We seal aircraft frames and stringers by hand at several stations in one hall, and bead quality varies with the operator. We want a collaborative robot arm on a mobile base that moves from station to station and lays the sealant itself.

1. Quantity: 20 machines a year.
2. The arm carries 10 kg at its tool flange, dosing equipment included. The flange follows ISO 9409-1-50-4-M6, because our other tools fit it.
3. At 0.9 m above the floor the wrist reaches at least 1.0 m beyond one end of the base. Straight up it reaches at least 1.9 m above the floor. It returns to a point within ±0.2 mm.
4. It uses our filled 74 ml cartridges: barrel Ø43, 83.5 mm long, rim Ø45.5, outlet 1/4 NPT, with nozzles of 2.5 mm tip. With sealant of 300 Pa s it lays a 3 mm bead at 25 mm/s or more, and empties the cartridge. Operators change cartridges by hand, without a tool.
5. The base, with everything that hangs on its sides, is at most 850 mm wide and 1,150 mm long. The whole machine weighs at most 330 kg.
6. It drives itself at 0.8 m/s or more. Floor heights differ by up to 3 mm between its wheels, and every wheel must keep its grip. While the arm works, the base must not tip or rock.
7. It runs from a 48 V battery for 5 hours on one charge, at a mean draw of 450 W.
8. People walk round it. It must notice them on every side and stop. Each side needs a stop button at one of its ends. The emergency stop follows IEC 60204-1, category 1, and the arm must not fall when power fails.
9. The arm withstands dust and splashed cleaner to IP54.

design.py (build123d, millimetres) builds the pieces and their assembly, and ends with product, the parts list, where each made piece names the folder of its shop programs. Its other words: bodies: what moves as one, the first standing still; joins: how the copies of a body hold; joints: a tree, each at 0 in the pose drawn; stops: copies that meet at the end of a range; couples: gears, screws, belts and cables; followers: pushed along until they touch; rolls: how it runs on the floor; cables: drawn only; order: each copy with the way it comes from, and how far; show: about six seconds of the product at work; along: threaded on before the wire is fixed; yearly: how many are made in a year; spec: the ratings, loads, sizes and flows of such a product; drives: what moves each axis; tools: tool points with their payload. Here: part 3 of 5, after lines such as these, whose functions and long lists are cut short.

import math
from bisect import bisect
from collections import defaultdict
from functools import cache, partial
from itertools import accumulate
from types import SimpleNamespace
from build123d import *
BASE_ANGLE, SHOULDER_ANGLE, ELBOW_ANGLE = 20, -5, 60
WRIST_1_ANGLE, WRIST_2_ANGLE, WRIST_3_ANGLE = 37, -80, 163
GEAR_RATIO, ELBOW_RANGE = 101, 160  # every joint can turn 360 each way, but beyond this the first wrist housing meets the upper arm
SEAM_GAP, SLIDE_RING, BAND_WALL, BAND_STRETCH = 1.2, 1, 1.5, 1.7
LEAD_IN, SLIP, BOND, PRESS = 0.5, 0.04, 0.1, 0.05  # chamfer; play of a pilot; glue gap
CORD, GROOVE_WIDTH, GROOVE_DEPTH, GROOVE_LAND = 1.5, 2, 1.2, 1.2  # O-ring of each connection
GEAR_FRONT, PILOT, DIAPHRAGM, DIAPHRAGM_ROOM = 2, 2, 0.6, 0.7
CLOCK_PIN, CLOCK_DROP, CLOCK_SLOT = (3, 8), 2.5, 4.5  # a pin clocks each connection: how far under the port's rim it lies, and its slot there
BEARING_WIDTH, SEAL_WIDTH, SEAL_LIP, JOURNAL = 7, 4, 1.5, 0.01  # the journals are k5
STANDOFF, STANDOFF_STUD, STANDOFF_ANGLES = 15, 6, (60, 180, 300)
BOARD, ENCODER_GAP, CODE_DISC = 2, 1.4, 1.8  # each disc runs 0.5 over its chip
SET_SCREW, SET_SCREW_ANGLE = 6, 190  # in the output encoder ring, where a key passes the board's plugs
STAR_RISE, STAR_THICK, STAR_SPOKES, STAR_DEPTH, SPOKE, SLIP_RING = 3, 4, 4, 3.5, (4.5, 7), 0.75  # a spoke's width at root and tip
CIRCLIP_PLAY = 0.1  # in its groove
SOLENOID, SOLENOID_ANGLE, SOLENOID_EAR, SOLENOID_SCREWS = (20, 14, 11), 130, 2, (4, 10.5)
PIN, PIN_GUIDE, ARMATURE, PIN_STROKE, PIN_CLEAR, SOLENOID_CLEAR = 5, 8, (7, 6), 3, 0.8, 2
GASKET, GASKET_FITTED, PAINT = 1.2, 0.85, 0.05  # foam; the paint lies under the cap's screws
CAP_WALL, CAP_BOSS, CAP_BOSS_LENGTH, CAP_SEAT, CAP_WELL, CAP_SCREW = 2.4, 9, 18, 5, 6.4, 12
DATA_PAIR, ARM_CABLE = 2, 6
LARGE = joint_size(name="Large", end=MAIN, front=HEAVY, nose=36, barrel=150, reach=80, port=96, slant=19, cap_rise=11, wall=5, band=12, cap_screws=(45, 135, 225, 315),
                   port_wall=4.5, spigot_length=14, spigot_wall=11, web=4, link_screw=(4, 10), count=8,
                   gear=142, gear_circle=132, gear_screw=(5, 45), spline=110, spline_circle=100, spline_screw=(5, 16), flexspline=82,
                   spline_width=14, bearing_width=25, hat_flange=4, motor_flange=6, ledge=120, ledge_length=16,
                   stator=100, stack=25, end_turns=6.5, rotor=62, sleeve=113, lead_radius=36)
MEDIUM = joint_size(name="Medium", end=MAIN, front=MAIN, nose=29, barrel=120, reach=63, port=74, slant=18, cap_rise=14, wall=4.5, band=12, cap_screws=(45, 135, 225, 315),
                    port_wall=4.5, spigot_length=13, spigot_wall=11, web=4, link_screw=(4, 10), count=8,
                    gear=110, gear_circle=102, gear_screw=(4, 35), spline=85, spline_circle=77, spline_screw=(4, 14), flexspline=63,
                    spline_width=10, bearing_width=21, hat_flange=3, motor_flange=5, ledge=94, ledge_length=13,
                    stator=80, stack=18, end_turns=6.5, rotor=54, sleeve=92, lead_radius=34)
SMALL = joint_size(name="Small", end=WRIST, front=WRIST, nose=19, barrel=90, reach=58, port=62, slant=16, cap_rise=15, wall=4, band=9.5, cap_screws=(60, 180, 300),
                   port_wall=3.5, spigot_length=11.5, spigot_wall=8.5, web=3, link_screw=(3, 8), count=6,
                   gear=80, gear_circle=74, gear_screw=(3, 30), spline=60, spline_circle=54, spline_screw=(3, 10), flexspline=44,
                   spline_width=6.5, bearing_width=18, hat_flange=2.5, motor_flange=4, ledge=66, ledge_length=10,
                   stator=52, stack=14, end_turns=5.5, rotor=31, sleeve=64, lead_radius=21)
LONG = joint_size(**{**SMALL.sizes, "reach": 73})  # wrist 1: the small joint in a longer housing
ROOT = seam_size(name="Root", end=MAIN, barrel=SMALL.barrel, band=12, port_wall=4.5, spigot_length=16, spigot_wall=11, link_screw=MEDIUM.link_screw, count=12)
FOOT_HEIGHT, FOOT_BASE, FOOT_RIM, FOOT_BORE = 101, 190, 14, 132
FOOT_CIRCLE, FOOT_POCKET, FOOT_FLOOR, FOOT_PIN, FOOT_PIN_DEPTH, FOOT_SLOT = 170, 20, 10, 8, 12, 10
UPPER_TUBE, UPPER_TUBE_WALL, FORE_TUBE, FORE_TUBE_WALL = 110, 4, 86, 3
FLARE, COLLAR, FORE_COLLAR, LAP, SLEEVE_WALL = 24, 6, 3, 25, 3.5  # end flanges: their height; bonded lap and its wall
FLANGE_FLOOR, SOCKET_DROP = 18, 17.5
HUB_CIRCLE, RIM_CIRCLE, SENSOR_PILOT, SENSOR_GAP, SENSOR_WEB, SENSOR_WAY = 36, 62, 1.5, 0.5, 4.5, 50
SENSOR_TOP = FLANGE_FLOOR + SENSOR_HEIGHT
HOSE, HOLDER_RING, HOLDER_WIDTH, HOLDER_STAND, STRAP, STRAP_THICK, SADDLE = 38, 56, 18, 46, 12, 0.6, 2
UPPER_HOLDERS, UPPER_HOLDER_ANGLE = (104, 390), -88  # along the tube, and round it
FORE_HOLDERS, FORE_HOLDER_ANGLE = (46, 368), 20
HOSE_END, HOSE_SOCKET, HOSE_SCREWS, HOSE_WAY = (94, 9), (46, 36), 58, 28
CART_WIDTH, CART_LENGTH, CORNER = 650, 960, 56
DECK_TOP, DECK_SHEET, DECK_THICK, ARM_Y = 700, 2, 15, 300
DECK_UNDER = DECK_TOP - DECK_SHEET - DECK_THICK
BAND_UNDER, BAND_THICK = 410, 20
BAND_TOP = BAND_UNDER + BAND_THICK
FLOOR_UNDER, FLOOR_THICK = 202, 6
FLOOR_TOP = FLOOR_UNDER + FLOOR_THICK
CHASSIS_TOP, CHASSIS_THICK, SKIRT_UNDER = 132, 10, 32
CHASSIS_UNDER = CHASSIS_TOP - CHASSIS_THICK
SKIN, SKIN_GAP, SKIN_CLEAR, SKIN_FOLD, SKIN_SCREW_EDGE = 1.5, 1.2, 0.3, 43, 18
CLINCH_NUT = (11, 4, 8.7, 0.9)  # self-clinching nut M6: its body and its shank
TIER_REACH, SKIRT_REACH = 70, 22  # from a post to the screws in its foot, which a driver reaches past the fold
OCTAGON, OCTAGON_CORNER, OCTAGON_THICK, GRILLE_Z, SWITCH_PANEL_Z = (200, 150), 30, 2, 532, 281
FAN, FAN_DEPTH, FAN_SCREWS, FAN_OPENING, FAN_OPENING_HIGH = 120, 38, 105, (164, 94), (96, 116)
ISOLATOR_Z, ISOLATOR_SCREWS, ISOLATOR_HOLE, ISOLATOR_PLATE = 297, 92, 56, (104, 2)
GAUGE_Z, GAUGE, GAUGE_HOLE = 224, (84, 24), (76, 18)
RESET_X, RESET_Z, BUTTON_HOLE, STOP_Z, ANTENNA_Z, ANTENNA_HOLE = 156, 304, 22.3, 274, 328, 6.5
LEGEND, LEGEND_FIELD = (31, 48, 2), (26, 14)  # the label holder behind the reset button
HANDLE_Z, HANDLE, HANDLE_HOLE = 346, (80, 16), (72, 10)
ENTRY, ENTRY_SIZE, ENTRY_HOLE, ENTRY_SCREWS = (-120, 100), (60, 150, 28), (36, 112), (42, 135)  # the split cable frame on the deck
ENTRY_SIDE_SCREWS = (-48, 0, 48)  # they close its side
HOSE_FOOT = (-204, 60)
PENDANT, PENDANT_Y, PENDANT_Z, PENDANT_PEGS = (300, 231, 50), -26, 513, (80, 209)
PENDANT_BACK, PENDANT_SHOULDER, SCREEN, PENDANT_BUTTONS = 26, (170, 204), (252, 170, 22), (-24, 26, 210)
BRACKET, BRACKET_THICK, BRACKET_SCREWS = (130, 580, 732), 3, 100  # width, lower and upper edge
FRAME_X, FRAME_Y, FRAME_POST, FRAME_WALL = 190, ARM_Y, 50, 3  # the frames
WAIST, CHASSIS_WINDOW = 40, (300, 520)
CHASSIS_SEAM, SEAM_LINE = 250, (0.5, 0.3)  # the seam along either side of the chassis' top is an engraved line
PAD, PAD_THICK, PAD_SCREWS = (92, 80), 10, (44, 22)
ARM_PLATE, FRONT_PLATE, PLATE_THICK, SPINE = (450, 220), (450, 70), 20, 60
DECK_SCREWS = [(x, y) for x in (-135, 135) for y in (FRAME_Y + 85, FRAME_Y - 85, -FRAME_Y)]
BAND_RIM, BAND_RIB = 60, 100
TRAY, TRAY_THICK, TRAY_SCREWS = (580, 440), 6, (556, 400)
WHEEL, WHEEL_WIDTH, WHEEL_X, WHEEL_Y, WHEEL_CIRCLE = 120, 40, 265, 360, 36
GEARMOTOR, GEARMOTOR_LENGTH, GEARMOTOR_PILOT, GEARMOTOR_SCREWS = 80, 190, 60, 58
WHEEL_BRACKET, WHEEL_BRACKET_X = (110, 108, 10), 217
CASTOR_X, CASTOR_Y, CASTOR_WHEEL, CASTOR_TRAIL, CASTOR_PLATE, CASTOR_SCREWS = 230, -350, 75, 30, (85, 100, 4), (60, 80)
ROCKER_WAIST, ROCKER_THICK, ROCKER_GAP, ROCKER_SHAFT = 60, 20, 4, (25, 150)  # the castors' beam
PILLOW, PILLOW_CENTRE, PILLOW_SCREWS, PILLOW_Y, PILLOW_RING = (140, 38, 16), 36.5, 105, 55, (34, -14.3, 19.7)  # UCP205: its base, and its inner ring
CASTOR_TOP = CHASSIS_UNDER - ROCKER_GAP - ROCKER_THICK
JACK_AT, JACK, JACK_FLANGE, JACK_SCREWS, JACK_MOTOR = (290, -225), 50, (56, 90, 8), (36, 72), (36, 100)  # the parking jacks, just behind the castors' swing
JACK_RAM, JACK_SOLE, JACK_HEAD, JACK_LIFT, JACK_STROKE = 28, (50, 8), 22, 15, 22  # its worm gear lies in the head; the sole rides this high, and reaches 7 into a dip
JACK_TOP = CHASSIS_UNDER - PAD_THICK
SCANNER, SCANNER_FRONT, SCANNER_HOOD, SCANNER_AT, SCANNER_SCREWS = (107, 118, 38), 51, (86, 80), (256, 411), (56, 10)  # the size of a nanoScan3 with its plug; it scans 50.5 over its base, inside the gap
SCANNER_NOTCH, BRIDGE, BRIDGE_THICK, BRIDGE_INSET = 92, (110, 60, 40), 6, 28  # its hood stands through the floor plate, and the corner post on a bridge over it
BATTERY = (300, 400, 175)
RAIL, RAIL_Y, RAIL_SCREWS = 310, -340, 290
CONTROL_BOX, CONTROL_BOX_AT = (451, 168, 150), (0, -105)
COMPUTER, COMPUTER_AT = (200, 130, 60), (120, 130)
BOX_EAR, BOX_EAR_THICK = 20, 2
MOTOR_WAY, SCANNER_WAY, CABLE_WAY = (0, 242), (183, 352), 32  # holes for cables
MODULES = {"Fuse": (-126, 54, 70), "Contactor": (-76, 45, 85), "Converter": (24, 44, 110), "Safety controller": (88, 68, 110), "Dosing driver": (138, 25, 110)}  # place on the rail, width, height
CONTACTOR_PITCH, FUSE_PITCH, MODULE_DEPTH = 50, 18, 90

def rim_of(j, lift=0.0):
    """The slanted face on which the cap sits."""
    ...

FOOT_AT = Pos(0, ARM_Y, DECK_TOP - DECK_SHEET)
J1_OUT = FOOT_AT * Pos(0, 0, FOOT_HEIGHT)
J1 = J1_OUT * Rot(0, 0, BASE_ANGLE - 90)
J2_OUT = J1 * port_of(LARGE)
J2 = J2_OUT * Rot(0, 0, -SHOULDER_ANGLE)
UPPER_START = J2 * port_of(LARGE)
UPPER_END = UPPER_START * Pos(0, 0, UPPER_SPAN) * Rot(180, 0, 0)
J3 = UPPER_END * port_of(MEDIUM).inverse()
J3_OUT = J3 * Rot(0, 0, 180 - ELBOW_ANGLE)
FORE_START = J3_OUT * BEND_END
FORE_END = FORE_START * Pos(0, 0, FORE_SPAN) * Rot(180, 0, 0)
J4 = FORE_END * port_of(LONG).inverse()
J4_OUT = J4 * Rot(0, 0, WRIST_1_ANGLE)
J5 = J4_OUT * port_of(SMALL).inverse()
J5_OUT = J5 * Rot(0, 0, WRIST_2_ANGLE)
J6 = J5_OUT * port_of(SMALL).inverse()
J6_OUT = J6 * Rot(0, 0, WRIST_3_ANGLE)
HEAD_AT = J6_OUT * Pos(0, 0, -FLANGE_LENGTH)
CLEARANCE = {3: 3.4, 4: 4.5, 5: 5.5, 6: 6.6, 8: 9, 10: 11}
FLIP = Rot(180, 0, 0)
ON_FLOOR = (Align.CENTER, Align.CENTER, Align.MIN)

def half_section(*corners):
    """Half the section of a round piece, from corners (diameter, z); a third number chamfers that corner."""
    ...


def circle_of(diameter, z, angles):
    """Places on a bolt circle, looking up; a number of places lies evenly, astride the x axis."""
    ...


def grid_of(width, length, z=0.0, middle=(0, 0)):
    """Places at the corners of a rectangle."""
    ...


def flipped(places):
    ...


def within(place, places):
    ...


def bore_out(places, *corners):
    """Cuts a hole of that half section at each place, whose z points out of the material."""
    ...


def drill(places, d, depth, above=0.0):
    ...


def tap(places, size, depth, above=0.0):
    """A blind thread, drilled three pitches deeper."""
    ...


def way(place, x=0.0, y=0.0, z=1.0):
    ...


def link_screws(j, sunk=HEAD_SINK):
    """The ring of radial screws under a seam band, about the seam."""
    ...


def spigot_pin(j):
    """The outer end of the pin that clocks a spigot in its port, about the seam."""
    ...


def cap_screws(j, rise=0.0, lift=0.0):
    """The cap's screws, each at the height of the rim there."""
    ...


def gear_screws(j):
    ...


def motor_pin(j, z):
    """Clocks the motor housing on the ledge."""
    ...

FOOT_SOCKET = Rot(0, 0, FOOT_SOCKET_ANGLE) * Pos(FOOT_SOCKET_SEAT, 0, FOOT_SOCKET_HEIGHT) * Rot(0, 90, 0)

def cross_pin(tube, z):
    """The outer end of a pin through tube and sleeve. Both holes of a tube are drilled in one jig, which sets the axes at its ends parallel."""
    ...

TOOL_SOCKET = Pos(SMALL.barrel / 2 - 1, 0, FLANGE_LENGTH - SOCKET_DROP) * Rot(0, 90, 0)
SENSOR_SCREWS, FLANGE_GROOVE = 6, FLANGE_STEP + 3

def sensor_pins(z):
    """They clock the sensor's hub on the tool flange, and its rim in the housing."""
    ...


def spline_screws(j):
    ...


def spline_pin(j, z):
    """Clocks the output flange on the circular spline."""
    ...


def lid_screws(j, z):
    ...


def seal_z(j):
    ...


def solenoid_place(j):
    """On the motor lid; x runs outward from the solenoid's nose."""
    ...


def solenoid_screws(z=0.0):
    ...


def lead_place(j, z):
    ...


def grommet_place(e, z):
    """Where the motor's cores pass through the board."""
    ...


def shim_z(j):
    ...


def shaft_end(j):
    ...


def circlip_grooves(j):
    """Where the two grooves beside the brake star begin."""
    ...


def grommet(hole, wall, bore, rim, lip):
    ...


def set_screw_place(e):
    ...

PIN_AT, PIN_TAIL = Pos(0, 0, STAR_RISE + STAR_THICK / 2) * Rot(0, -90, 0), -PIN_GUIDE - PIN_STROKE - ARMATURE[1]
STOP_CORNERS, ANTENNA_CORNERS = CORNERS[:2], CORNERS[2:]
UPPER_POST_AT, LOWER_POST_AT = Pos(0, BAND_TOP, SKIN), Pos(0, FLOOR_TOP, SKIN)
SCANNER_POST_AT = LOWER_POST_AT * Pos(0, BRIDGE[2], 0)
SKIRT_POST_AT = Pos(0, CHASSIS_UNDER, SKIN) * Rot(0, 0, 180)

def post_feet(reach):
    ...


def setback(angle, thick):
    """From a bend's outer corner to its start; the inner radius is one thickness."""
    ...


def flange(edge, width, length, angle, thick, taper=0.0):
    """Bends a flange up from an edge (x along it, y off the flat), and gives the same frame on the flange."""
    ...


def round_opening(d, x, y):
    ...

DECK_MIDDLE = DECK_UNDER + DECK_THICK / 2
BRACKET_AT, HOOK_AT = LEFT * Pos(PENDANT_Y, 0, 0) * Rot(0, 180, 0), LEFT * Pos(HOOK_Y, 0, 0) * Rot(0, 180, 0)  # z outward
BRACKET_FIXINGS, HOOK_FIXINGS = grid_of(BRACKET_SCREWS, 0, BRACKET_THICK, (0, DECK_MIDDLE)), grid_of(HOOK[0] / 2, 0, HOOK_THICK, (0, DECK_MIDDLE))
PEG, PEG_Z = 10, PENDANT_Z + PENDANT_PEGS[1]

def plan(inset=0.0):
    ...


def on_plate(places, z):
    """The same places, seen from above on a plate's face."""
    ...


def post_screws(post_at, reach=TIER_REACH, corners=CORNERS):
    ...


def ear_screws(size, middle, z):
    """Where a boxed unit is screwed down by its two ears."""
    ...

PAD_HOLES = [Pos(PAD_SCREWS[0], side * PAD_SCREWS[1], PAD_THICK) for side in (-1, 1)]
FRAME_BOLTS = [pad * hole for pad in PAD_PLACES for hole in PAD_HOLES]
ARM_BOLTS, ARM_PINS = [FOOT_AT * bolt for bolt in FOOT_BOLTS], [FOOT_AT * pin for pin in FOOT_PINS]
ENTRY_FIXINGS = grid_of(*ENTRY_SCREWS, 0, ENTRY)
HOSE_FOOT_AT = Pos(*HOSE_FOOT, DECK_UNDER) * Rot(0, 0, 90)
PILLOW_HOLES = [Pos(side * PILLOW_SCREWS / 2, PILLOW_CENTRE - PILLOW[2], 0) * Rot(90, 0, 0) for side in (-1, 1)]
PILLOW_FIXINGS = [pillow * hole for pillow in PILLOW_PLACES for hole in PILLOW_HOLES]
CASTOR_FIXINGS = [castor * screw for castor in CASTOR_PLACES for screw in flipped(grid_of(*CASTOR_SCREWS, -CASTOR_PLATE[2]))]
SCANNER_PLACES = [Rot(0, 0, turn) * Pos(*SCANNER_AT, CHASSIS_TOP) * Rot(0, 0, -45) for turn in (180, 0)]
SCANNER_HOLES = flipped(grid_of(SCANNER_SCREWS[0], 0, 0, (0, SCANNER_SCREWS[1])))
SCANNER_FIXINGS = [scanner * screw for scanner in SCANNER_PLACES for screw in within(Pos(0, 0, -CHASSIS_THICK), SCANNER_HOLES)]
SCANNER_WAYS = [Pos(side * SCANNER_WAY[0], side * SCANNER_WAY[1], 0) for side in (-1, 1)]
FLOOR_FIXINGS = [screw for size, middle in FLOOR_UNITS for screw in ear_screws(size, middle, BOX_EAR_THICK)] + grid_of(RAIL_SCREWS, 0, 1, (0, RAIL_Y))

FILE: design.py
TRAY_FIXINGS = ear_screws(CONTROL_BOX, CONTROL_BOX_AT, BOX_EAR_THICK) + ear_screws(COMPUTER, COMPUTER_AT, BOX_EAR_THICK)
WHEEL_AXES = [Pos(0, WHEEL_Y, WHEEL / 2) * Rot(0, side * 90, 0) for side in (-1, 1)]  # z outward along the axle


def deck_openings():
    with BuildSketch() as openings:
        with Locations(ENTRY):
            RectangleRounded(*ENTRY_HOLE, 8)
        add(round_opening(HOSE_SOCKET[0] + 0.5, *HOSE_FOOT))
    return openings.sketch


def make_deck():
    """Screwed from below, so that it comes off with its sheet. The seat of the arm's foot is left bare."""
    with BuildPart() as part:
        with BuildSketch():
            add(plan())
            add(deck_openings(), mode=Mode.SUBTRACT)
        extrude(amount=DECK_THICK)
        drill(on_plate(ARM_BOLTS, DECK_THICK), CLEARANCE[8], DECK_THICK)
        drill(on_plate(ARM_PINS, DECK_THICK), FOOT_PIN, DECK_THICK)
        drill([Pos(x, y, DECK_THICK) for x, y in DECK_SCREWS], 6, DECK_THICK)
        drill(on_plate(ENTRY_FIXINGS + [HOSE_FOOT_AT * screw for screw in grid_of(HOSE_SCREWS, 0)], DECK_THICK), 5, DECK_THICK)
        tap([Pos(0, 0, -DECK_UNDER) * at * Pos(screw.position.X, DECK_MIDDLE, 0) for at, screws in ((BRACKET_AT, BRACKET_FIXINGS), (HOOK_AT, HOOK_FIXINGS)) for screw in screws], 4, 12)
    return part.part


def make_deck_sheet():
    """Cut out round the foot, whose bolts then clamp only metal."""
    with BuildPart() as part:
        with BuildSketch():
            add(plan())
            add(round_opening(FOOT_BASE + 1, 0, ARM_Y), mode=Mode.SUBTRACT)
            add(deck_openings(), mode=Mode.SUBTRACT)
        extrude(amount=DECK_SHEET)
        drill(on_plate(ENTRY_FIXINGS, DECK_SHEET), CLEARANCE[5], DECK_SHEET)
    return part.part


def make_tier_plate():
    """The red band between the tiers is the edge of this plate."""
    end_window = CART_LENGTH / 2 - BAND_RIM - FRAME_Y - BAND_RIB / 2
    with BuildPart() as part:
        with BuildSketch():
            add(plan())
            RectangleRounded(CART_WIDTH - 2 * BAND_RIM, 2 * FRAME_Y - BAND_RIB, 15, mode=Mode.SUBTRACT)
            with GridLocations(0, CART_LENGTH - 2 * BAND_RIM - end_window, 1, 2):
                RectangleRounded(2 * FRAME_X + FRAME_POST, end_window, 15, mode=Mode.SUBTRACT)
        extrude(amount=BAND_THICK)
        drill(on_plate(FRAME_BOLTS, BAND_THICK), CLEARANCE[8], BAND_THICK)
        tap(on_plate(post_screws(UPPER_POST_AT) + grid_of(*TRAY_SCREWS), BAND_THICK), 6, 12)
    return part.part


def make_tray():
    with BuildPart() as part:
        with BuildSketch():
            RectangleRounded(*TRAY, 6)
            with Locations((ENTRY[0], COMPUTER_AT[1])):
                RectangleRounded(180, 120, 10, mode=Mode.SUBTRACT)
        extrude(amount=TRAY_THICK)
        drill(grid_of(*TRAY_SCREWS, TRAY_THICK), CLEARANCE[6] + 0.4, TRAY_THICK)
        drill(on_plate(TRAY_FIXINGS, TRAY_THICK), 5, TRAY_THICK)
    return part.part


def make_floor_plate():
    """Two corners are notched, so that the scanners slide in under it."""
    with BuildPart() as part:
        with BuildSketch():
            add(plan(SKIN + SKIN_CLEAR))
            with Locations(*(Pos(0, 0, -CHASSIS_TOP) * scanner * Pos(0, CORNER, 0) for scanner in SCANNER_PLACES)):
                SlotCenterToCenter(2 * CORNER, SCANNER_NOTCH, rotation=90, mode=Mode.SUBTRACT)
        extrude(amount=FLOOR_THICK)
        drill(on_plate(SCANNER_WAYS + [Pos(*MOTOR_WAY)], FLOOR_THICK), CABLE_WAY, FLOOR_THICK)
        drill(on_plate(post_screws(LOWER_POST_AT, corners=STOP_CORNERS), FLOOR_THICK), 6, FLOOR_THICK)
        drill(on_plate(FLOOR_FIXINGS, FLOOR_THICK), 5, FLOOR_THICK)
    return part.part


def make_chassis_plate():
    """Open inside the waist, where the wheel motors' cables come down."""
    with BuildPart() as part:
        with BuildSketch():
            add(plan(SKIN + SKIN_CLEAR))
            RectangleRounded(*CHASSIS_WINDOW, 20, mode=Mode.SUBTRACT)
        extrude(amount=CHASSIS_THICK)
        drill(on_plate(post_screws(SKIRT_POST_AT, SKIRT_REACH), CHASSIS_THICK), 6, CHASSIS_THICK)
        drill(on_plate(PILLOW_FIXINGS, CHASSIS_THICK), 10, CHASSIS_THICK)
        drill(on_plate(SCANNER_FIXINGS, CHASSIS_THICK), CLEARANCE[5], CHASSIS_THICK)
        with Locations(*grid_of(2 * CHASSIS_SEAM, 0, CHASSIS_THICK)):
            Box(SEAM_LINE[0], CART_LENGTH, 2 * SEAM_LINE[1], mode=Mode.SUBTRACT)
    return part.part


def make_rocker():
    """Both castors stand under this beam, which rocks on its shaft: all four wheels bear while it travels over an uneven floor. For the arm's work the jacks stand beside it."""
    with BuildPart() as part:
        with BuildSketch():
            Rectangle(2 * CASTOR_X, ROCKER_WAIST)
            with GridLocations(2 * CASTOR_X, 0, 2, 1):
                Rectangle(*CASTOR_PLATE[:2])
            fillet(vertices(), 8)
        extrude(amount=ROCKER_THICK)
        drill([Pos(0, -CASTOR_Y) * place for place in on_plate(CASTOR_FIXINGS, ROCKER_THICK)], 8, ROCKER_THICK)
    return part.part


def make_jack_pad():
    """Welded under the chassis plate."""
    with BuildPart() as part:
        with BuildSketch():
            RectangleRounded(*JACK_FLANGE[:2], 5)
        extrude(amount=PAD_THICK)
        drill(grid_of(*JACK_SCREWS, PAD_THICK), 6, PAD_THICK)
    return part.part


BRIDGE_AT = Pos(0, FLOOR_TOP + BRIDGE[2], BRIDGE_INSET + BRIDGE[1] / 2) * Rot(90, 0, 0)  # in its corner; z points down


def make_scanner_bridge():
    """A channel that is welded over the floor plate's notch."""
    (width, depth, height), bend = BRIDGE, setback(90, BRIDGE_THICK)
    with BuildPart() as part:
        Box(width - 2 * bend, depth, BRIDGE_THICK, align=ON_FLOOR)
        for side in (-1, 1):
            flange(Pos(side * (width / 2 - bend), 0, 0) * Rot(0, 0, -90 * side), depth, height - bend, 90, BRIDGE_THICK)
        drill(on_plate(within(BRIDGE_AT.inverse() * SCANNER_POST_AT, post_feet(TIER_REACH)), BRIDGE_THICK), 6, BRIDGE_THICK)
    return part.part


def make_rocker_shaft():
    d, length = ROCKER_SHAFT
    return knob((d, -length / 2, 1), (d, length / 2, 1))


def box_tube(width, height, length):
    with BuildPart() as part:
        with BuildSketch():
            RectangleRounded(width, height, 2 * FRAME_WALL)
            RectangleRounded(width - 2 * FRAME_WALL, height - 2 * FRAME_WALL, FRAME_WALL, mode=Mode.SUBTRACT)
        extrude(amount=length)
    return part.part


WAIST_HEIGHT, WAIST_LENGTH, WAIST_SPAN = FLOOR_UNDER - CHASSIS_TOP, 2 * FRAME_Y + FRAME_POST + 10, 2 * FRAME_X - WAIST
PLATE_BELOW, SPINE_LENGTH = DECK_UNDER - PLATE_THICK, 2 * FRAME_Y + (ARM_PLATE[1] + FRONT_PLATE[1]) / 2 - 20
LOWER_COLUMN, UPPER_COLUMN = BAND_UNDER - PAD_THICK - FLOOR_TOP, PLATE_BELOW - BAND_TOP - PAD_THICK


def make_waist_side():
    return box_tube(WAIST, WAIST_HEIGHT, WAIST_LENGTH)


def make_waist_end():
    return box_tube(WAIST, WAIST_HEIGHT, WAIST_SPAN)


def make_lower_column():
    return box_tube(FRAME_POST, FRAME_POST, LOWER_COLUMN)


def make_upper_column():
    return box_tube(FRAME_POST, FRAME_POST, UPPER_COLUMN)


def make_spine():
    return box_tube(SPINE, SPINE, SPINE_LENGTH)


def pad(hole):
    """Closes a column; the large hole vents it while it is welded."""
    with BuildPart() as part:
        with BuildSketch():
            with Locations((PAD[0] / 2 - FRAME_POST / 2 - 8, 0)):
                RectangleRounded(*PAD, 5)
        extrude(amount=PAD_THICK)
        drill(PAD_HOLES, hole, PAD_THICK)
        drill([Pos(0, 0, PAD_THICK)], 12, PAD_THICK)
    return part.part


def make_lower_pad():
    return pad(8)


def make_upper_pad():
    return pad(CLEARANCE[8])


def top_plate(size, y, bolts=()):
    with BuildPart() as part:
        with BuildSketch():
            RectangleRounded(*size, 10)
        extrude(amount=PLATE_THICK)
        drill([Pos(x, sy - y, PLATE_THICK) for x, sy in DECK_SCREWS if abs(sy - y) < size[1] / 2], CLEARANCE[6], PLATE_THICK)
        if bolts:
            drill([Pos(0, -y) * bolt for bolt in on_plate(bolts, PLATE_THICK)], 8, PLATE_THICK)
    return part.part


def make_arm_plate():
    return top_plate(ARM_PLATE, FRAME_Y, ARM_BOLTS)


def make_front_plate():
    return top_plate(FRONT_PLATE, -FRAME_Y)


def make_wheel_bracket():
    """About the axle; y points up to the chassis plate."""
    width, height, thick = WHEEL_BRACKET
    with BuildPart() as part:
        with BuildSketch():
            with Locations((0, CHASSIS_UNDER - WHEEL / 2)):
                Rectangle(width, height, align=(Align.CENTER, Align.MAX))
            fillet(vertices().group_by(Axis.Y)[0], 12)
            Circle(GEARMOTOR_PILOT / 2 + 0.2, mode=Mode.SUBTRACT)
        extrude(amount=thick)
        drill(grid_of(GEARMOTOR_SCREWS, GEARMOTOR_SCREWS, thick), CLEARANCE[6] + 0.4, thick)
    return part.part


# ---------------------------------------------------------------- bought parts of the vehicle

WHEEL_FACE = WHEEL_X - WHEEL_WIDTH / 2 - WHEEL_BRACKET_X  # from the gear motor's flange to the wheel
WHEEL_WEB = 8


def make_gear_motor():
    """Motor, brake, encoder and planetary gear in one case."""
    with BuildPart() as part:
        with BuildSketch():
            RectangleRounded(GEARMOTOR, GEARMOTOR, 8)
        extrude(amount=-14)
        revolve(half_section((0, -GEARMOTOR_LENGTH), (GEARMOTOR - 10, -GEARMOTOR_LENGTH, 3), (GEARMOTOR - 10, -80), (GEARMOTOR - 2, -80), (GEARMOTOR - 2, -1), (GEARMOTOR_PILOT, -1), (GEARMOTOR_PILOT, 9, LEAD_IN), (0, 9)), Axis.Z)
        bore_out([Pos(0, 0, 9)], (50.1, 0), (50.1, -15), (56.1, -15), (56.1, -25.1), (50.1, -25.1), (50.1, -40), (0, -40))
        drill(grid_of(GEARMOTOR_SCREWS, GEARMOTOR_SCREWS), 6, 14)
    return part.part


def make_wheel_hub():
    with BuildPart() as part:
        revolve(half_section((0, -30), (50, -30), (50, -16.05), (56, -16.05), (56, -6.05), (50, -6.05), (50, WHEEL_FACE), (20, WHEEL_FACE), (20, WHEEL_FACE + 4, LEAD_IN), (0, WHEEL_FACE + 4)), Axis.Z)
        drill(circle_of(WHEEL_CIRCLE, WHEEL_FACE, 4), 6, 14)
    return part.part


def make_wheel():
    outer = WHEEL_FACE + WHEEL_WIDTH
    with BuildPart() as part:
        revolve(half_section((20.1, WHEEL_FACE), (WHEEL, WHEEL_FACE, 3), (WHEEL, outer, 3), (80, outer), (74, WHEEL_FACE + WHEEL_WEB), (20.1, WHEEL_FACE + WHEEL_WEB)), Axis.Z)
        drill(circle_of(WHEEL_CIRCLE, WHEEL_FACE + WHEEL_WEB, 4), CLEARANCE[6], WHEEL_WEB)
    return part.part


def pillow_track(play=0.0):
    d = PILLOW_RING[0] + play
    return [(d, -4), (d - 3, -2), (d - 3, 2), (d, 4)]


def make_pillow_block():
    """Housing with the outer ring and the balls; y points to its base."""
    length, width, thick = PILLOW
    with BuildPart() as part:
        with BuildSketch():
            with Locations((0, PILLOW_CENTRE)):
                Rectangle(length, thick, align=(Align.CENTER, Align.MAX))
        extrude(amount=width / 2, both=True)
        Cylinder(PILLOW_CENTRE - 2.5, 24)
        revolve(half_section((0, -width), (PILLOW_RING[0] + 0.06, -width), *pillow_track(0.06), (PILLOW_RING[0] + 0.06, width), (0, width)), Axis.Z, mode=Mode.SUBTRACT)
        drill(PILLOW_HOLES, CLEARANCE[10], thick)
    return part.part


PILLOW_SET_SCREW = 6
PILLOW_LOCK = Pos(0, -ROCKER_SHAFT[0] / 2 - PILLOW_SET_SCREW, PILLOW_RING[2] - 4) * Rot(90, 0, 0)


def make_pillow_ring():
    (outside, start, end), bore = PILLOW_RING, ROCKER_SHAFT[0] + 2 * JOURNAL
    with BuildPart() as part:
        revolve(half_section((bore, start, LEAD_IN), (outside, start), *pillow_track(), (outside, end), (bore, end, LEAD_IN)), Axis.Z)
        drill([PILLOW_LOCK], 6, PILLOW_SET_SCREW + 1)
    return part.part


CASTOR_AXLE = Pos(0, CASTOR_TRAIL, CASTOR_WHEEL / 2 - CASTOR_TOP) * Rot(0, 90, 0)


def make_castor_plate():
    width, length, thick = CASTOR_PLATE
    with BuildPart() as part:
        with BuildSketch():
            RectangleRounded(width, length, 8)
        extrude(amount=-thick)
        revolve(half_section((0, -1), (40, -1), (40, -10), (52, -10), (52, -14), (0, -14)), Axis.Z)
        drill(grid_of(*CASTOR_SCREWS), CLEARANCE[8], thick)
    return part.part


def make_castor_fork():
    axle = CASTOR_WHEEL / 2 - CASTOR_TOP
    with BuildPart() as part:
        revolve(half_section((0, -14.05), (52.1, -14.05), (52.1, -9.95), (40.1, -9.95), (40.1, -5), (62, -5), (62, -19), (0, -19)), Axis.Z)
        with BuildSketch(Plane.YZ.offset(18), Plane.YZ.offset(-21)):
            Polygon((-20, -17), (CASTOR_TRAIL - 12, axle - 10), (CASTOR_TRAIL + 12, axle - 10), (CASTOR_TRAIL + 12, axle + 10), (20, -17), align=None)
        extrude(amount=3)
        with Locations(CASTOR_AXLE):
            Cylinder(6, 46)
    return part.part


def make_castor_wheel():
    with BuildPart() as part:
        revolve(half_section((12.1, -17.9), (26, -17.9), (26, -10), (54, -10), (58, -16), (CASTOR_WHEEL, -16, 3), (CASTOR_WHEEL, 16, 3), (58, 16), (54, 10), (26, 10), (26, 17.9), (12.1, 17.9)), Axis.Z)
    return part.part


RAM_FOOT, RAM_TOP, RAM_COLLAR = JACK_LIFT + JACK_SOLE[1] - JACK_TOP, -JACK_HEAD, (JACK_RAM + 4, 16)  # the ram's nut is square, and so it can't turn


def make_parking_jack():
    """A worm gear motor turns a self-locking screw in the ram."""
    (width, length, thick), (motor, reach), (nut, high), mouth = JACK_FLANGE, JACK_MOTOR, RAM_COLLAR, RAM_FOOT + 1
    with BuildPart() as part:
        with BuildSketch():
            RectangleRounded(width, length, 5)
        extrude(amount=-thick)
        with BuildSketch():
            RectangleRounded(JACK, JACK, 6)
        extrude(amount=mouth)
        with BuildSketch(Plane.YZ):
            with Locations((0, -JACK_HEAD)):
                Circle(motor / 2)
        extrude(amount=-JACK / 2 - reach)
        drill([Pos(0, 0, RAM_TOP)], JACK_RAM + 0.1, RAM_TOP - mouth)
        with BuildSketch(Plane.XY.offset(RAM_TOP)):
            Rectangle(nut + 0.1, nut + 0.1)
        extrude(amount=-high - JACK_STROKE, mode=Mode.SUBTRACT)
        drill(grid_of(*JACK_SCREWS), CLEARANCE[6], thick)
    return part.part


def make_jack_ram():
    (sole, thick), (nut, high) = JACK_SOLE, RAM_COLLAR
    with BuildPart() as part:
        add(knob((sole, RAM_FOOT - thick, 1), (sole, RAM_FOOT, 2), (JACK_RAM, RAM_FOOT), (JACK_RAM, RAM_TOP)))
        with Locations((0, 0, RAM_TOP - high)):
            Box(nut, nut, high, align=ON_FLOOR)
    return part.part


def make_scanner():
    """About the axis of its mirror; it looks along y."""
    (width, depth, base), (hood, height) = SCANNER, SCANNER_HOOD
    with BuildPart() as part:
        with BuildSketch():
            with Locations((0, SCANNER_FRONT)):
                Rectangle(width, depth, align=(Align.CENTER, Align.MAX))
            fillet(vertices().group_by(Axis.Y)[-1], 30)
            fillet(vertices().group_by(Axis.Y)[0], 8)
        extrude(amount=base)
        revolve(half_section((0, base), (hood - 16, base), (hood, height - 8), (hood, height, 2), (0, height)), Axis.Z)
        drill(SCANNER_HOLES, 5, 10)
    return part.part


def boxed_unit(size, fins=0):
    """A case with an ear at each end."""
    width, depth, height = size
    with BuildPart() as part:
        Box(width, depth, height, align=ON_FLOOR)
        fillet(part.edges().filter_by(Axis.X).group_by(Axis.Z)[-1], 5)
        Box(width + 2 * BOX_EAR, depth - 10, BOX_EAR_THICK, align=ON_FLOOR)
        drill(ear_screws(size, (0, 0), BOX_EAR_THICK), CLEARANCE[5], BOX_EAR_THICK)
        if fins:
            with Locations((0, 0, height)), GridLocations(width / (fins + 1), 0, fins, 1):
                Box(width / (2 * fins), depth, 12, mode=Mode.SUBTRACT)
    return part.part


def make_battery():
    with BuildPart() as part:
        add(boxed_unit(BATTERY))
        with Locations(*grid_of(60, 0, BATTERY[2], (0, 30 - BATTERY[1] / 2))):
            Cylinder(9, 8, align=ON_FLOOR)
    return part.part


def make_rail():
    """EN 60715, 35 x 7.5."""
    with BuildPart() as part:
        with BuildSketch(Plane.YZ):
            Polygon((0, 0), (13.5, 0), (13.5, 6.5), (17.5, 6.5), (17.5, 7.5), (12.5, 7.5), (12.5, 1), (0, 1), align=None)
            mirror(about=Plane.YZ)
        extrude(amount=RAIL / 2, both=True)
        drill(grid_of(RAIL_SCREWS, 0, 1), CLEARANCE[5], 1)
    return part.part


def rail_module(name):
    """A case that clips onto the rail, with a step for terminals on either side."""
    _, width, height = MODULES[name]
    half = MODULE_DEPTH / 2
    with BuildPart() as part:
        with BuildSketch(Plane.YZ):
            Polygon((0, 7.5), (17.5, 7.5), (17.5, 6.5), (16.9, 6.5), (17.5, 3), (half, 3), (half, height - 22), (half - 18, height - 22), (half - 18, height), (0, height), align=None)
            mirror(about=Plane.YZ)
        extrude(amount=width / 2, both=True)
    return part.part


def make_filter_fan():
    with BuildPart() as part:
        with BuildSketch():
            RectangleRounded(FAN_OPENING[0] + 14, FAN, 5)
        extrude(amount=12)
        with BuildSketch():
            RectangleRounded(FAN, FAN, 5)
        extrude(amount=FAN_DEPTH)
        with BuildSketch():
            RectangleRounded(*FAN_OPENING, 3)
        extrude(amount=9, mode=Mode.SUBTRACT)
        with BuildSketch():
            Circle(FAN / 2 - 3)
            Circle(22, mode=Mode.SUBTRACT)
            with PolarLocations(0, 2, angular_range=180):
                Rectangle(FAN, 6, mode=Mode.SUBTRACT)
            Rectangle(FAN, FAN_OPENING[1], mode=Mode.INTERSECT)
        extrude(amount=FAN_DEPTH, mode=Mode.SUBTRACT)
        drill(flipped(grid_of(FAN_SCREWS, FAN_SCREWS)), 4, 12)
    return part.part


# Parts in a wall have their origin on its outer face, and z outward.


def make_isolator():
    with BuildPart() as part:
        with BuildSketch(Plane.XY.offset(-SKIN)):
            RectangleRounded(ISOLATOR_PLATE[0], ISOLATOR_PLATE[0], 6)
        extrude(amount=-12)
        revolve(half_section((0, -45), (76, -45, 3), (76, -SKIN), (0, -SKIN)), Axis.Z)
        drill(grid_of(ISOLATOR_SCREWS, ISOLATOR_SCREWS, -SKIN), 4, 12)
    return part.part


def make_isolator_plate():
    side, thick = ISOLATOR_PLATE
    with BuildPart() as part:
        with BuildSketch():
            RectangleRounded(side, side, 6)
            Circle(ISOLATOR_HOLE / 2, mode=Mode.SUBTRACT)
        extrude(amount=thick)
        drill(grid_of(ISOLATOR_SCREWS, ISOLATOR_SCREWS, thick), CLEARANCE[4], thick)
    return part.part


def make_isolator_knob():
    with BuildPart() as part:
        revolve(half_section((0, -SKIN), (ISOLATOR_HOLE - 2, -SKIN), (ISOLATOR_HOLE - 2, 12), (ISOLATOR_HOLE - 12, 22), (0, 22)), Axis.Z)
        with BuildSketch(Plane.XY.offset(20)):
            SlotOverall(ISOLATOR_HOLE - 14, 20, rotation=90)
        extrude(amount=22, taper=5)
        with BuildSketch(Plane.XY.offset(42)):
            Ellipse(6, 16)
        extrude(amount=-0.5, mode=Mode.SUBTRACT)
    return part.part


def wall_insert(face, corner, hole, wall, depth, recess):
    """A bezel whose body snaps into a cut-out behind two barbs."""
    with BuildPart() as part:
        with BuildSketch():
            RectangleRounded(*face, corner)
        extrude(amount=2.5)
        chamfer(part.faces().sort_by(Axis.Z)[-1].edges(), 1)
        with BuildSketch():
            RectangleRounded(hole[0] - 0.4, hole[1] - 0.4, 2)
        extrude(amount=-depth)
        with BuildSketch(Plane.XZ):
            Polygon((-hole[0] / 2 - 0.5, -wall - 0.05), (1 - hole[0] / 2, -wall - 5), (hole[0] / 2 - 1, -wall - 5), (hole[0] / 2 + 0.5, -wall - 0.05), align=None)
        extrude(amount=hole[1] / 2 - 2.5, both=True)
        with BuildSketch(Plane.XY.offset(2.5)):
            RectangleRounded(hole[0] - 3.4, hole[1] - 3.4, 1)
        extrude(amount=-recess, mode=Mode.SUBTRACT)
    return part.part


def make_gauge():
    return wall_insert(GAUGE, 10, GAUGE_HOLE, SKIN + OCTAGON_THICK, 24, 1)


def make_handle():
    return wall_insert(HANDLE, 4, HANDLE_HOLE, SKIN, 16, 17)


def panel_fitting(*front):
    """A 22 mm fitting with that front."""
    with BuildPart() as part:
        revolve(half_section((0, -42), (20, -42), (20, -14), (22, -14), (22, 0), *front), Axis.Z)
    return part.part


def make_stop_button():
    return panel_fitting((30, 0), (30, 12), (26, 14), (26, 19), (40, 23), (40, 31), (30, 36), (0, 37))


def make_reset_button():
    return panel_fitting((30, 0), (30, 6, 1), (24, 6), (24, 12, 2), (0, 12))


def make_legend_holder():
    (width, height, thick), field = LEGEND, LEGEND_FIELD[1]
    with BuildPart() as part:
        with BuildSketch():
            with Locations((0, (height - width) / 2)):
                RectangleRounded(width, height, 3)
            Circle(BUTTON_HOLE / 2, mode=Mode.SUBTRACT)
        extrude(amount=thick)
        with Locations((0, height - width / 2 - field / 2 - 2, thick)):
            Box(*LEGEND_FIELD, thick, mode=Mode.SUBTRACT)
    return part.part


def make_charging_socket():
    return panel_fitting((30, 0), (30, 4), (24, 4), (24, 14), (18, 14), (18, 2), (0, 2))


def thin_nut(thread, across, thick):
    with BuildPart() as part:
        with BuildSketch():
            RegularPolygon(across / 2, 6, major_radius=False)
            Circle(thread / 2, mode=Mode.SUBTRACT)
        extrude(amount=thick)
    return part.part


def make_antenna():
    with BuildPart() as part:
        revolve(half_section((0, -12), (6, -12), (6, 0), (11, 0), (11, 18, 1), (0, 18)), Axis.Z)
        with Locations(Pos(0, 0, 12) * Rot(-82, 0, 0)):
            Cone(4.5, 3.5, 52, align=ON_FLOOR)
    return part.part


def make_grommet():
    return grommet(CABLE_WAY, FLOOR_THICK, CABLE_WAY - 8, 3, 2)


ENTRY_WAYS = {"arm": (8, 44, ARM_CABLE), "pendant": (-8, 26, 7)}  # place and size of each cable in the split frame
ENTRY_CLOSERS = [Pos(2 - ENTRY_SIZE[0] / 2, y, ENTRY_SIZE[2] - 10) * Rot(0, -90, 0) for y in ENTRY_SIDE_SCREWS]


def make_entry_frame():
    width, length, height = ENTRY_SIZE
    with BuildPart() as part:
        Box(width, length, 8, align=ON_FLOOR)
        Box(width - 4, ENTRY_HOLE[1] + 8, height - 2, align=ON_FLOOR)
        Box(18, length, height - 4, align=ON_FLOOR)
        Box(*ENTRY_HOLE, height, align=ON_FLOOR, mode=Mode.SUBTRACT)
        drill(grid_of(*ENTRY_SCREWS, 8), CLEARANCE[5], 8)
        drill(ENTRY_CLOSERS, 4, 7)
    return part.part


def make_entry_insert():
    with BuildPart() as part:
        with Locations((0, 0, 6)):
            Box(*ENTRY_HOLE, ENTRY_SIZE[2] - 6, align=ON_FLOOR)
        with Locations((0, 0, ENTRY_SIZE[2])), GridLocations(0, 2 * ENTRY_HOLE[1] / 7, 1, 2):
            Box(ENTRY_HOLE[0], 1, 2, mode=Mode.SUBTRACT)
        with Locations((0, 0, ENTRY_SIZE[2])):
            Box(1, ENTRY_HOLE[1], 2, mode=Mode.SUBTRACT)
        for x, y, d in ENTRY_WAYS.values():
            drill([Pos(x, y, ENTRY_SIZE[2])], d, ENTRY_SIZE[2])
    return part.part


PENDANT_AT = BRACKET_AT * Pos(0, PENDANT_Z, BRACKET_THICK)


def pendant_outline(z):
    (width, height, _), (top, shoulder) = PENDANT, PENDANT_SHOULDER
    with BuildSketch(Plane.XY.offset(z)) as outline:
        Polygon((-width / 2, 0), (width / 2, 0), (width / 2, shoulder), (top / 2, height), (-top / 2, height), (-width / 2, shoulder), align=None)
        fillet(vertices(), 18)
    return outline.sketch


def make_pendant_back():
    with BuildPart() as part:
        extrude(pendant_outline(0), amount=PENDANT_BACK)
        fillet(part.faces().sort_by(Axis.Z)[0].edges(), 10)
        with Locations(*grid_of(PENDANT_PEGS[0], 0, 0, (0, PENDANT_PEGS[1]))):
            Cylinder(PEG / 2, BRACKET_THICK + 0.4, align=(Align.CENTER, Align.CENTER, Align.MAX))
            with Locations((0, 0, -BRACKET_THICK - 0.4)):
                Cylinder(10, 10, align=(Align.CENTER, Align.CENTER, Align.MAX))
        with Locations(Pos(0, 1, PENDANT_BACK - 7) * Rot(90, 0, 0)):
            Cone(6.5, 4.5, 36, align=ON_FLOOR)
    return part.part


def make_pendant_bezel():
    with BuildPart() as part:
        extrude(pendant_outline(PENDANT_BACK), amount=PENDANT[2] - PENDANT_BACK)
        fillet(part.faces().sort_by(Axis.Z)[-1].edges(), 7)
        with Locations((0, SCREEN[2], PENDANT[2])):
            Box(*SCREEN[:2], 8, align=(Align.CENTER, Align.MIN, Align.CENTER), mode=Mode.SUBTRACT)
    return part.part


def make_pendant_screen():
    with BuildPart() as part:
        with Locations((0, SCREEN[2], PENDANT[2] - 4)):
            Box(*SCREEN[:2], 2, align=(Align.CENTER, Align.MIN, Align.MIN))
    return part.part


def knob(*corners):
    with BuildPart() as part:
        revolve(half_section((0, corners[0][1]), *corners, (0, corners[-1][1])), Axis.Z)
    return part.part


# ---------------------------------------------------------------- standard parts

KEYS = {3: (2.5, 2), 4: (3, 2.5), 5: (4, 3), 6: (5, 4), 8: (6, 5), 10: (8, 6)}  # hexagon sockets of cap screws, and of low heads

CAP_HEADS, BUTTON_HEADS = {3: 5.5, 4: 7, 5: 8.5, 6: 10, 8: 13, 10: 16}, {3: 5.7, 4: 7.6, 5: 9.5, 6: 10.5, 8: 14, 10: 17.5}


@cache
def screw(standard, size, length):
    """ISO 4762 cap screw, ISO 7380 button head or ISO 10642 countersunk head."""
    head = {4762: [(size, 0), (CAP_HEADS[size], 0), (CAP_HEADS[size], size, size / 10)],
            7380: [(size, 0), (BUTTON_HEADS[size], 0), (BUTTON_HEADS[size], 0.08 * size), (0.88 * BUTTON_HEADS[size], 0.26 * size), (0.9 * size, 0.55 * size)],
            10642: [(size, -0.62 * size), (2.24 * size, 0)]}[standard]
    top = head[-1][1]
    with BuildPart() as part:
        revolve(half_section((0, -length), (size, -length, size / 10), *head, (0, top)), Axis.Z)
        with BuildSketch(Plane.XY.offset(top)):
            RegularPolygon(KEYS[size][standard != 4762] / 2, 6, major_radius=False)
        extrude(amount=-size * (0.55 if standard == 4762 else 0.35), mode=Mode.SUBTRACT)
    return part.part


SCREWS = {**{f"{j.name} gear screw": (4762, *j.gear_screw) for j in (LARGE, MEDIUM, SMALL)}, **{f"{j.name} spline screw": (4762, *j.spline_screw) for j in (LARGE, MEDIUM, SMALL)},
          "Main link screw": (10642, *LARGE.link_screw), "Wrist link screw": (10642, *SMALL.link_screw),
          "Lid screw": (4762, 3, 12), "Solenoid screw": (4762, 3, 8), "Board screw": (4762, 3, 6), "Cap screw": (4762, 3, CAP_SCREW), "Sensor hub screw": (4762, 4, 20), "Sensor rim screw": (4762, 4, 12),
          "Foot bolt": (4762, 8, 45), "Tool screw": (4762, 6, 20), "Wall screw": (4762, 4, 12), "Actuator screw": (4762, 4, 100), "Camera screw": (4762, 3, 25),
          "Hood screw": (7380, 3, 10), "Belly screw": (4762, 4, 12), "Hose socket screw": (7380, 5, 12),
          "Wheel motor screw": (4762, 6, 20), "Wheel screw": (4762, 6, 20), "Castor screw": (4762, 8, 20), "Pillow screw": (4762, 10, 25), "Scanner screw": (4762, 5, 16),
          "Jack screw": (4762, 6, 16), "Trim screw": (7380, 4, 6), "Hook screw": (7380, 5, 6),
          "Post screw": (7380, 6, 10), "Tray screw": (7380, 6, 16), "Skirt screw": (7380, 6, 10), "Lower panel screw": (7380, 6, 10), "Upper panel screw": (7380, 6, 10), "Octagon screw": (7380, 4, 12),
          "Unit screw": (7380, 5, 8), "Frame bolt": (4762, 8, 40), "Deck screw": (4762, 6, 30), "Isolator screw": (7380, 4, 16), "Entry screw": (4762, 5, 20), "Bracket screw": (10642, 4, 12)}


def set_screw(size, length):
    """ISO 4026."""
    with BuildPart() as part:
        revolve(half_section((0, -length), (size, -length, 0.11 * size), (size, 0), (0, 0)), Axis.Z)
        with BuildSketch():
            RegularPolygon(size / 4, 6, major_radius=False)
        extrude(amount=-0.39 * length, mode=Mode.SUBTRACT)
    return part.part


def make_clinch_nut():
    body, height, shank, length = CLINCH_NUT
    with BuildPart() as part:
        revolve(half_section((6, -length), (shank, -length), (shank, 0), (body, 0), (body, height), (6, height)), Axis.Z)
    return part.part


def dowel(d, length):
    return knob((d, 0, d / 10), (d, length, d / 10))


# ================================================================ where each copy lies, and the order of assembly

PLACES, BODIES, JOINS = defaultdict(list), {"vehicle": []}, []
HERE = Location()
UP, DOWN, OUTWARD = (0, 0, 1), (0, 0, -1), Rot(0, 180, 0)


def latest(piece):
    return f"{piece}-{len(PLACES[piece])}"


def fit(piece, places, travel=40, side=UP, body="vehicle", **joins):
    """Steps in which copies come to their places from that side of their own; each is joined to the latest copy of another piece."""
    steps = {}
    for place in places if isinstance(places, list) else [places]:
        PLACES[piece].append(place)
        BODIES.setdefault(body, []).append(latest(piece))
        JOINS.extend([latest(piece), latest(other), how] for how, others in joins.items() for other in ([others] if isinstance(others, str) else others))
        direction = way(place, *side)
        steps.setdefault(tuple(direction), {"put": [], "from": direction, "travel": travel})["put"].append(latest(piece))
    return list(steps.values())


def unit(steps):
    """The parts of one bought unit go in together."""
    return [{**steps[0], "put": [name for step in steps for name in step["put"]]}]


def stretched(steps):
    return [{"put": step["put"], "in_place": "opened"} for step in steps]


def swung(steps, *moves):
    """It leaves its place by these straight moves."""
    return [{"put": step["put"], "path": [list(move) for move in moves]} for step in steps]


def aside(group, steps, place, travel, side=UP):
    """Built as a group, and then put on."""
    return [{"group": group, "steps": steps}, {"put": ["@" + group], "from": way(place, *side), "travel": travel}]


def arm_axis(name, size, at, out, housing, output, angle, rated, peak, speed):
    """A joint whose output looks toward the foot turns its own housing."""
    inward = name in ("base", "shoulder")
    return SimpleNamespace(name=name, size=size, at=at, out=out, housing=housing, output=output, angle=angle, rated=rated, peak=peak, speed=speed, inward=inward,
                           on=output if inward else housing, moves=housing if inward else output, rotor=name + " rotor", pin=name + " brake pin")


ARM = [arm_axis("base", LARGE, J1, J1_OUT, "shoulder", "vehicle", BASE_ANGLE, 270, 330, 120),
       arm_axis("shoulder", LARGE, J2, J2_OUT, "upper arm", "shoulder", -SHOULDER_ANGLE, 270, 330, 120),
       arm_axis("elbow", MEDIUM, J3, J3_OUT, "upper arm", "forearm", -ELBOW_ANGLE, 136, 150, 180),
       arm_axis("wrist 1", LONG, J4, J4_OUT, "forearm", "first wrist", WRIST_1_ANGLE, 41, 56, 180),
       arm_axis("wrist 2", SMALL, J5, J5_OUT, "first wrist", "second wrist", WRIST_2_ANGLE, 41, 56, 180),
       arm_axis("wrist 3", SMALL, J6, J6_OUT, "second wrist", "head", WRIST_3_ANGLE, 41, 56, 180)]
COUPLES, DRIVES, STOPS = [], [], []


def pin_steps(place, body, piece):
    """A clock pin is pressed into that piece until its end lies at the place."""
    return fit("Clock pin", place * Pos(0, 0, -CLOCK_PIN[1]), 12, body=body, press=piece)


def spigot_steps(j, seam, body, piece):
    return pin_steps(seam * spigot_pin(j), body, piece) + stretched(fit(f"{j.name} O-ring", seam * Pos(0, 0, GROOVE_LAND + GROOVE_WIDTH / 2 - j.spigot_length), body=body))


def joint_steps(a):
    """The drive is built on the bench, and goes into its housing from the front."""
    j, at, size, end, front, fixed = a.size, a.at, a.size.name, a.size.end.name, a.size.front.name, a.housing
    cup, shaft, flange = f"{size} motor housing", f"{size} rotor shaft", f"{size} output flange"
    lifted = lambda z, place=at: place * Pos(0, 0, z)
    bearing = lambda kind, z, side: unit(fit(f"{kind} bearing outer ring", lifted(z), 70, side, fixed) + fit(f"{kind} bearing inner ring", lifted(z), body=a.rotor, press=shaft))
    lower_clip, upper_clip = (lifted(z + CIRCLIP_PLAY / 2) * Rot(0, 0, SOLENOID_ANGLE + 180) for z in circlip_grooves(j))
    # Both bearings are pressed on by their inner rings, with the shaft's other end on the anvil; the front one then passes through the stator and slides into its seat.
    rotor = [*fit(shaft, at, body=a.rotor),
             *bearing(front, j.seat - BEARING_WIDTH, DOWN),
             *fit(f"{size} rotor", at, 70, body=a.rotor, glue=shaft),
             *bearing(end, j.sleeve_end - PILOT, UP)]
    drive = [*fit(cup, at, body=fixed),
             *pin_steps(at * motor_pin(j, j.seat + CLOCK_PIN[1] / 2), fixed, cup),
             *fit(f"{front} shaft seal", lifted(seal_z(j)), 15, DOWN, fixed, press=cup),
             *fit(f"{size} stator", at, 60, body=fixed, glue=cup),
             *aside(a.rotor, rotor, at, j.sleeve_end + 5),
             *fit(f"{end} bearing shim", lifted(shim_z(j)), body=fixed),
             *fit(f"{size} motor lid", at, body=fixed),
             *fit(f"{end} lead bush", at * lead_place(j, j.lid_end), 20, body=fixed, glue=f"{size} motor lid"),
             *fit("Lid screw", within(at, lid_screws(j, j.lid_end)), body=fixed),
             *fit(f"{end} circlip", lower_clip, 20, body=a.rotor, snap=shaft),
             *fit(f"{size} tolerance ring", lifted(j.lid_end + STAR_RISE), 20, body=a.rotor, press=shaft),
             *fit(f"{end} brake star", lifted(j.lid_end + STAR_RISE), 20, body=a.rotor, press=f"{size} tolerance ring"),
             *fit(f"{end} circlip", upper_clip, 20, body=a.rotor, snap=shaft),
             *unit(fit(f"{size} flexspline", at, 50, DOWN, fixed) + fit(f"{size} roller outer ring", at, body=fixed) + fit(f"{size} wave generator", at, body=a.rotor, press=shaft)
                   + fit(f"{size} roller inner ring", a.out, body=a.output) + fit(f"{size} circular spline", a.out, body=a.output))]
    output = [*fit(flange, a.out, body=a.output),
              *fit(f"{size} cable tube", a.out, 20, body=a.output, press=flange),
              *fit(f"{size} nose seal", lifted(GEAR_FRONT, a.out) * FLIP, j.tube_end + 5, DOWN, a.output, press=flange),
              *fit(f"{end} cable bush", lifted(j.hub_end, a.out) * FLIP, 20, body=a.output, glue=f"{size} cable tube"),
              *fit(f"{end} cable bush", lifted(j.tube_end, a.out), 20, body=a.output, glue=f"{size} cable tube"),
              *fit(f"{size} slide ring", lifted(-SEAM_GAP + 0.1, a.out), 20, DOWN, a.output),
              *pin_steps(a.out * spline_pin(j, GEAR_FRONT + CLOCK_PIN[1] / 2), a.output, flange),
              *spigot_steps(j, a.out, a.output, flange)]
    board = fit(f"{end} drive board", lifted(j.board_z), body=fixed) + fit(f"{end} lead grommet", at * grommet_place(j.end, j.board_z), 20, body=fixed, snap=f"{end} drive board")
    solenoid, encoder = at * solenoid_place(j), lifted(j.board_z + BOARD + ENCODER_GAP) * Rot(0, 0, SET_SCREW_ANGLE)
    steps = [*fit("Long housing" if j is LONG else f"{size} housing", at, body=fixed),
             *aside(a.name + " drive", drive, at, j.board_z + 5, DOWN),
             *fit(f"{size} gear screw", within(at, gear_screws(j)), 70, body=fixed),
             *aside(a.name + " output", output, at, j.tube_end + 5, DOWN),
             *fit(f"{size} spline screw", within(a.out, spline_screws(j)), body=a.output),
             *unit(fit("Brake solenoid", solenoid, 70, body=fixed) + fit("Brake pin", solenoid * PIN_AT, body=a.pin)),
             *fit("Solenoid screw", within(solenoid, solenoid_screws(SOLENOID_EAR)), 70, body=fixed),
             *fit(f"{end} motor encoder ring", lifted(shaft_end(j)), 50, body=a.rotor, glue=shaft),
             *fit("Standoff", within(at, circle_of(j.end.board_circle, j.lid_end, STANDOFF_ANGLES)), 70, body=fixed),
             *aside(a.name + " board", board, at, 50),
             *fit("Board screw", within(at, circle_of(j.end.board_circle, j.board_z + BOARD, STANDOFF_ANGLES)), 50, body=fixed),
             *fit(f"{end} output encoder ring", encoder, 50, body=a.output),
             *fit("Set screw", encoder * set_screw_place(j.end), 12, body=a.output)]
    ratio, spline = (-GEAR_RATIO, "flexspline") if a.inward else (GEAR_RATIO, "circular spline")
    COUPLES.append({"follows": a.rotor, "drive": a.name, "ratio": ratio, "between": [latest(f"{size} wave generator"), latest(f"{size} {spline}")], "unit": True})
    DRIVES.append({"joint": a.name, "by": [latest(f"{size} stator"), latest(f"{size} rotor")], "rated": a.rated, "peak": a.peak, "speed": a.speed, "brake": True})
    STOPS.extend({"joint": a.pin, "at": stroke, "between": [latest("Brake pin"), latest("Brake solenoid")]} for stroke in (0, PIN_STROKE))
    a.brake = [latest("Brake pin"), latest("Brake solenoid")]
    return steps


def seam_steps(j, seam, body):
    """The ring of screws that holds a spigot in its port, and the band over it."""
    return fit(f"{j.end.name} link screw", within(seam, link_screws(j)), 15, body=body) + stretched(fit(f"{j.name} seam band", seam, body=body))


def cap_steps(a):
    """The caps are closed once the harness is plugged in."""
    j = a.size
    return [*fit(f"{j.name} gasket", a.at * Location(rim_of(j)), body=a.housing),
            *fit(f"{j.name} cap", a.at * Pos(0, 0, j.reach - SMALL.reach if j is LONG else 0), body=a.housing),
            *fit("Cap screw", within(a.at, cap_screws(j, CAP_SEAT + PAINT)), 50, body=a.housing)]


def tube_steps(tube, d, body, *ends):
    """Each end is its flange, its size, its seam and the flange's height."""
    steps = fit(tube, ends[0][2] * Pos(0, 0, ends[0][3]), body=body)
    for piece, j, seam, height in ends:
        steps += fit(piece, seam, 40, DOWN, body, glue=tube) + pin_steps(seam * cross_pin(d, height + LAP / 2), body, [tube, piece]) + spigot_steps(j, seam, body, piece)
    return aside(tube.lower(), steps, ends[0][2], 30)


UPPER_RINGS = [UPPER_START * Rot(0, 0, UPPER_HOLDER_ANGLE) * Pos(0, 0, z) for z in UPPER_HOLDERS]
FORE_RINGS = [FORE_START * Rot(0, 0, FORE_HOLDER_ANGLE) * Pos(0, 0, z) for z in FORE_HOLDERS]
CUFF_AT = FORE_RINGS[-1] * Pos(FORE_TUBE / 2 + HOLDER_STAND, 0, 0)


def arm_steps():
    base, shoulder, elbow, *wrists = ARM
    steps = [*fit("Foot pin", within(Pos(0, 0, -10), ARM_PINS), 20, press="Deck"),
             *aside("foot", fit("Foot", FOOT_AT) + fit("Foot socket", FOOT_AT * FOOT_SOCKET, 20), FOOT_AT, 30),
             *fit("Foot bolt", ARM_BOLTS, 100),
             *fit("Foot plug", FOOT_AT * FOOT_SOCKET, 20)]
    for a in (base, shoulder):
        steps += aside(a.name + " joint", joint_steps(a), a.out, 30) + seam_steps(LARGE, a.out, a.output)
    steps += tube_steps("Upper tube", UPPER_TUBE, "upper arm", ("Shoulder flare", LARGE, UPPER_START, FLARE), ("Elbow collar", MEDIUM, UPPER_END, COLLAR)) + seam_steps(LARGE, UPPER_START, "upper arm")
    steps += aside("elbow joint", joint_steps(elbow), UPPER_END, 30, DOWN) + seam_steps(MEDIUM, UPPER_END, "upper arm")
    steps += fit("Elbow bend", J3_OUT, 30, DOWN, "forearm") + seam_steps(MEDIUM, J3_OUT, "forearm")
    steps += tube_steps("Forearm tube", FORE_TUBE, "forearm", ("Root collar", ROOT, FORE_START, FORE_COLLAR), ("Forearm collar", SMALL, FORE_END, FORE_COLLAR)) + seam_steps(ROOT, FORE_START, "forearm")
    for a, seam in zip(wrists, (FORE_END, J4_OUT, J5_OUT)):
        steps += aside(a.name + " joint", joint_steps(a), seam, 30, DOWN) + seam_steps(SMALL, seam, a.housing)
    flange = [*fit("Tool flange", HEAD_AT, body="head"),
              *pin_steps(HEAD_AT * sensor_pins(FLANGE_FLOOR + CLOCK_PIN[1] / 2)[0], "head", "Tool flange"),
              *fit("Force sensor", HEAD_AT, 20, body="head"),
              *fit("Sensor hub screw", within(HEAD_AT, circle_of(HUB_CIRCLE, SENSOR_TOP - SENSOR_GAP, SENSOR_SCREWS)), 30, body="head"),
              *stretched(fit("Flange O-ring", HEAD_AT * Pos(0, 0, FLANGE_GROOVE + GROOVE_WIDTH / 2), body="head")),
              *fit("Sensor housing", HEAD_AT, body="head"),
              *pin_steps(HEAD_AT * sensor_pins(SENSOR_TOP + CLOCK_PIN[1] / 2)[1], "head", "Sensor housing"),
              *fit("Sensor rim screw", within(HEAD_AT, circle_of(RIM_CIRCLE, SENSOR_TOP + SENSOR_WEB, SENSOR_SCREWS)), body="head"),
              *fit("Tool socket", HEAD_AT * TOOL_SOCKET, 15, body="head")]
    steps += aside("tool flange", flange, J6_OUT, 30, DOWN) + seam_steps(SMALL, J6_OUT, "head")
    steps += [step for a in ARM for step in cap_steps(a)]
    for link, body, rings in (("Upper", "upper arm", UPPER_RINGS), ("Forearm", "forearm", FORE_RINGS)):
        for place in rings:
            steps += fit(f"{link} hose holder", place, 30, (1, 0, 0), body) + stretched(fit(f"{link} strap", place, body=body, clamp=[f"{link} tube", f"{link} hose holder"]))
    return steps + fit("Hose cuff", CUFF_AT, 40, (1, 0, 0), "forearm", glue="Forearm hose holder")
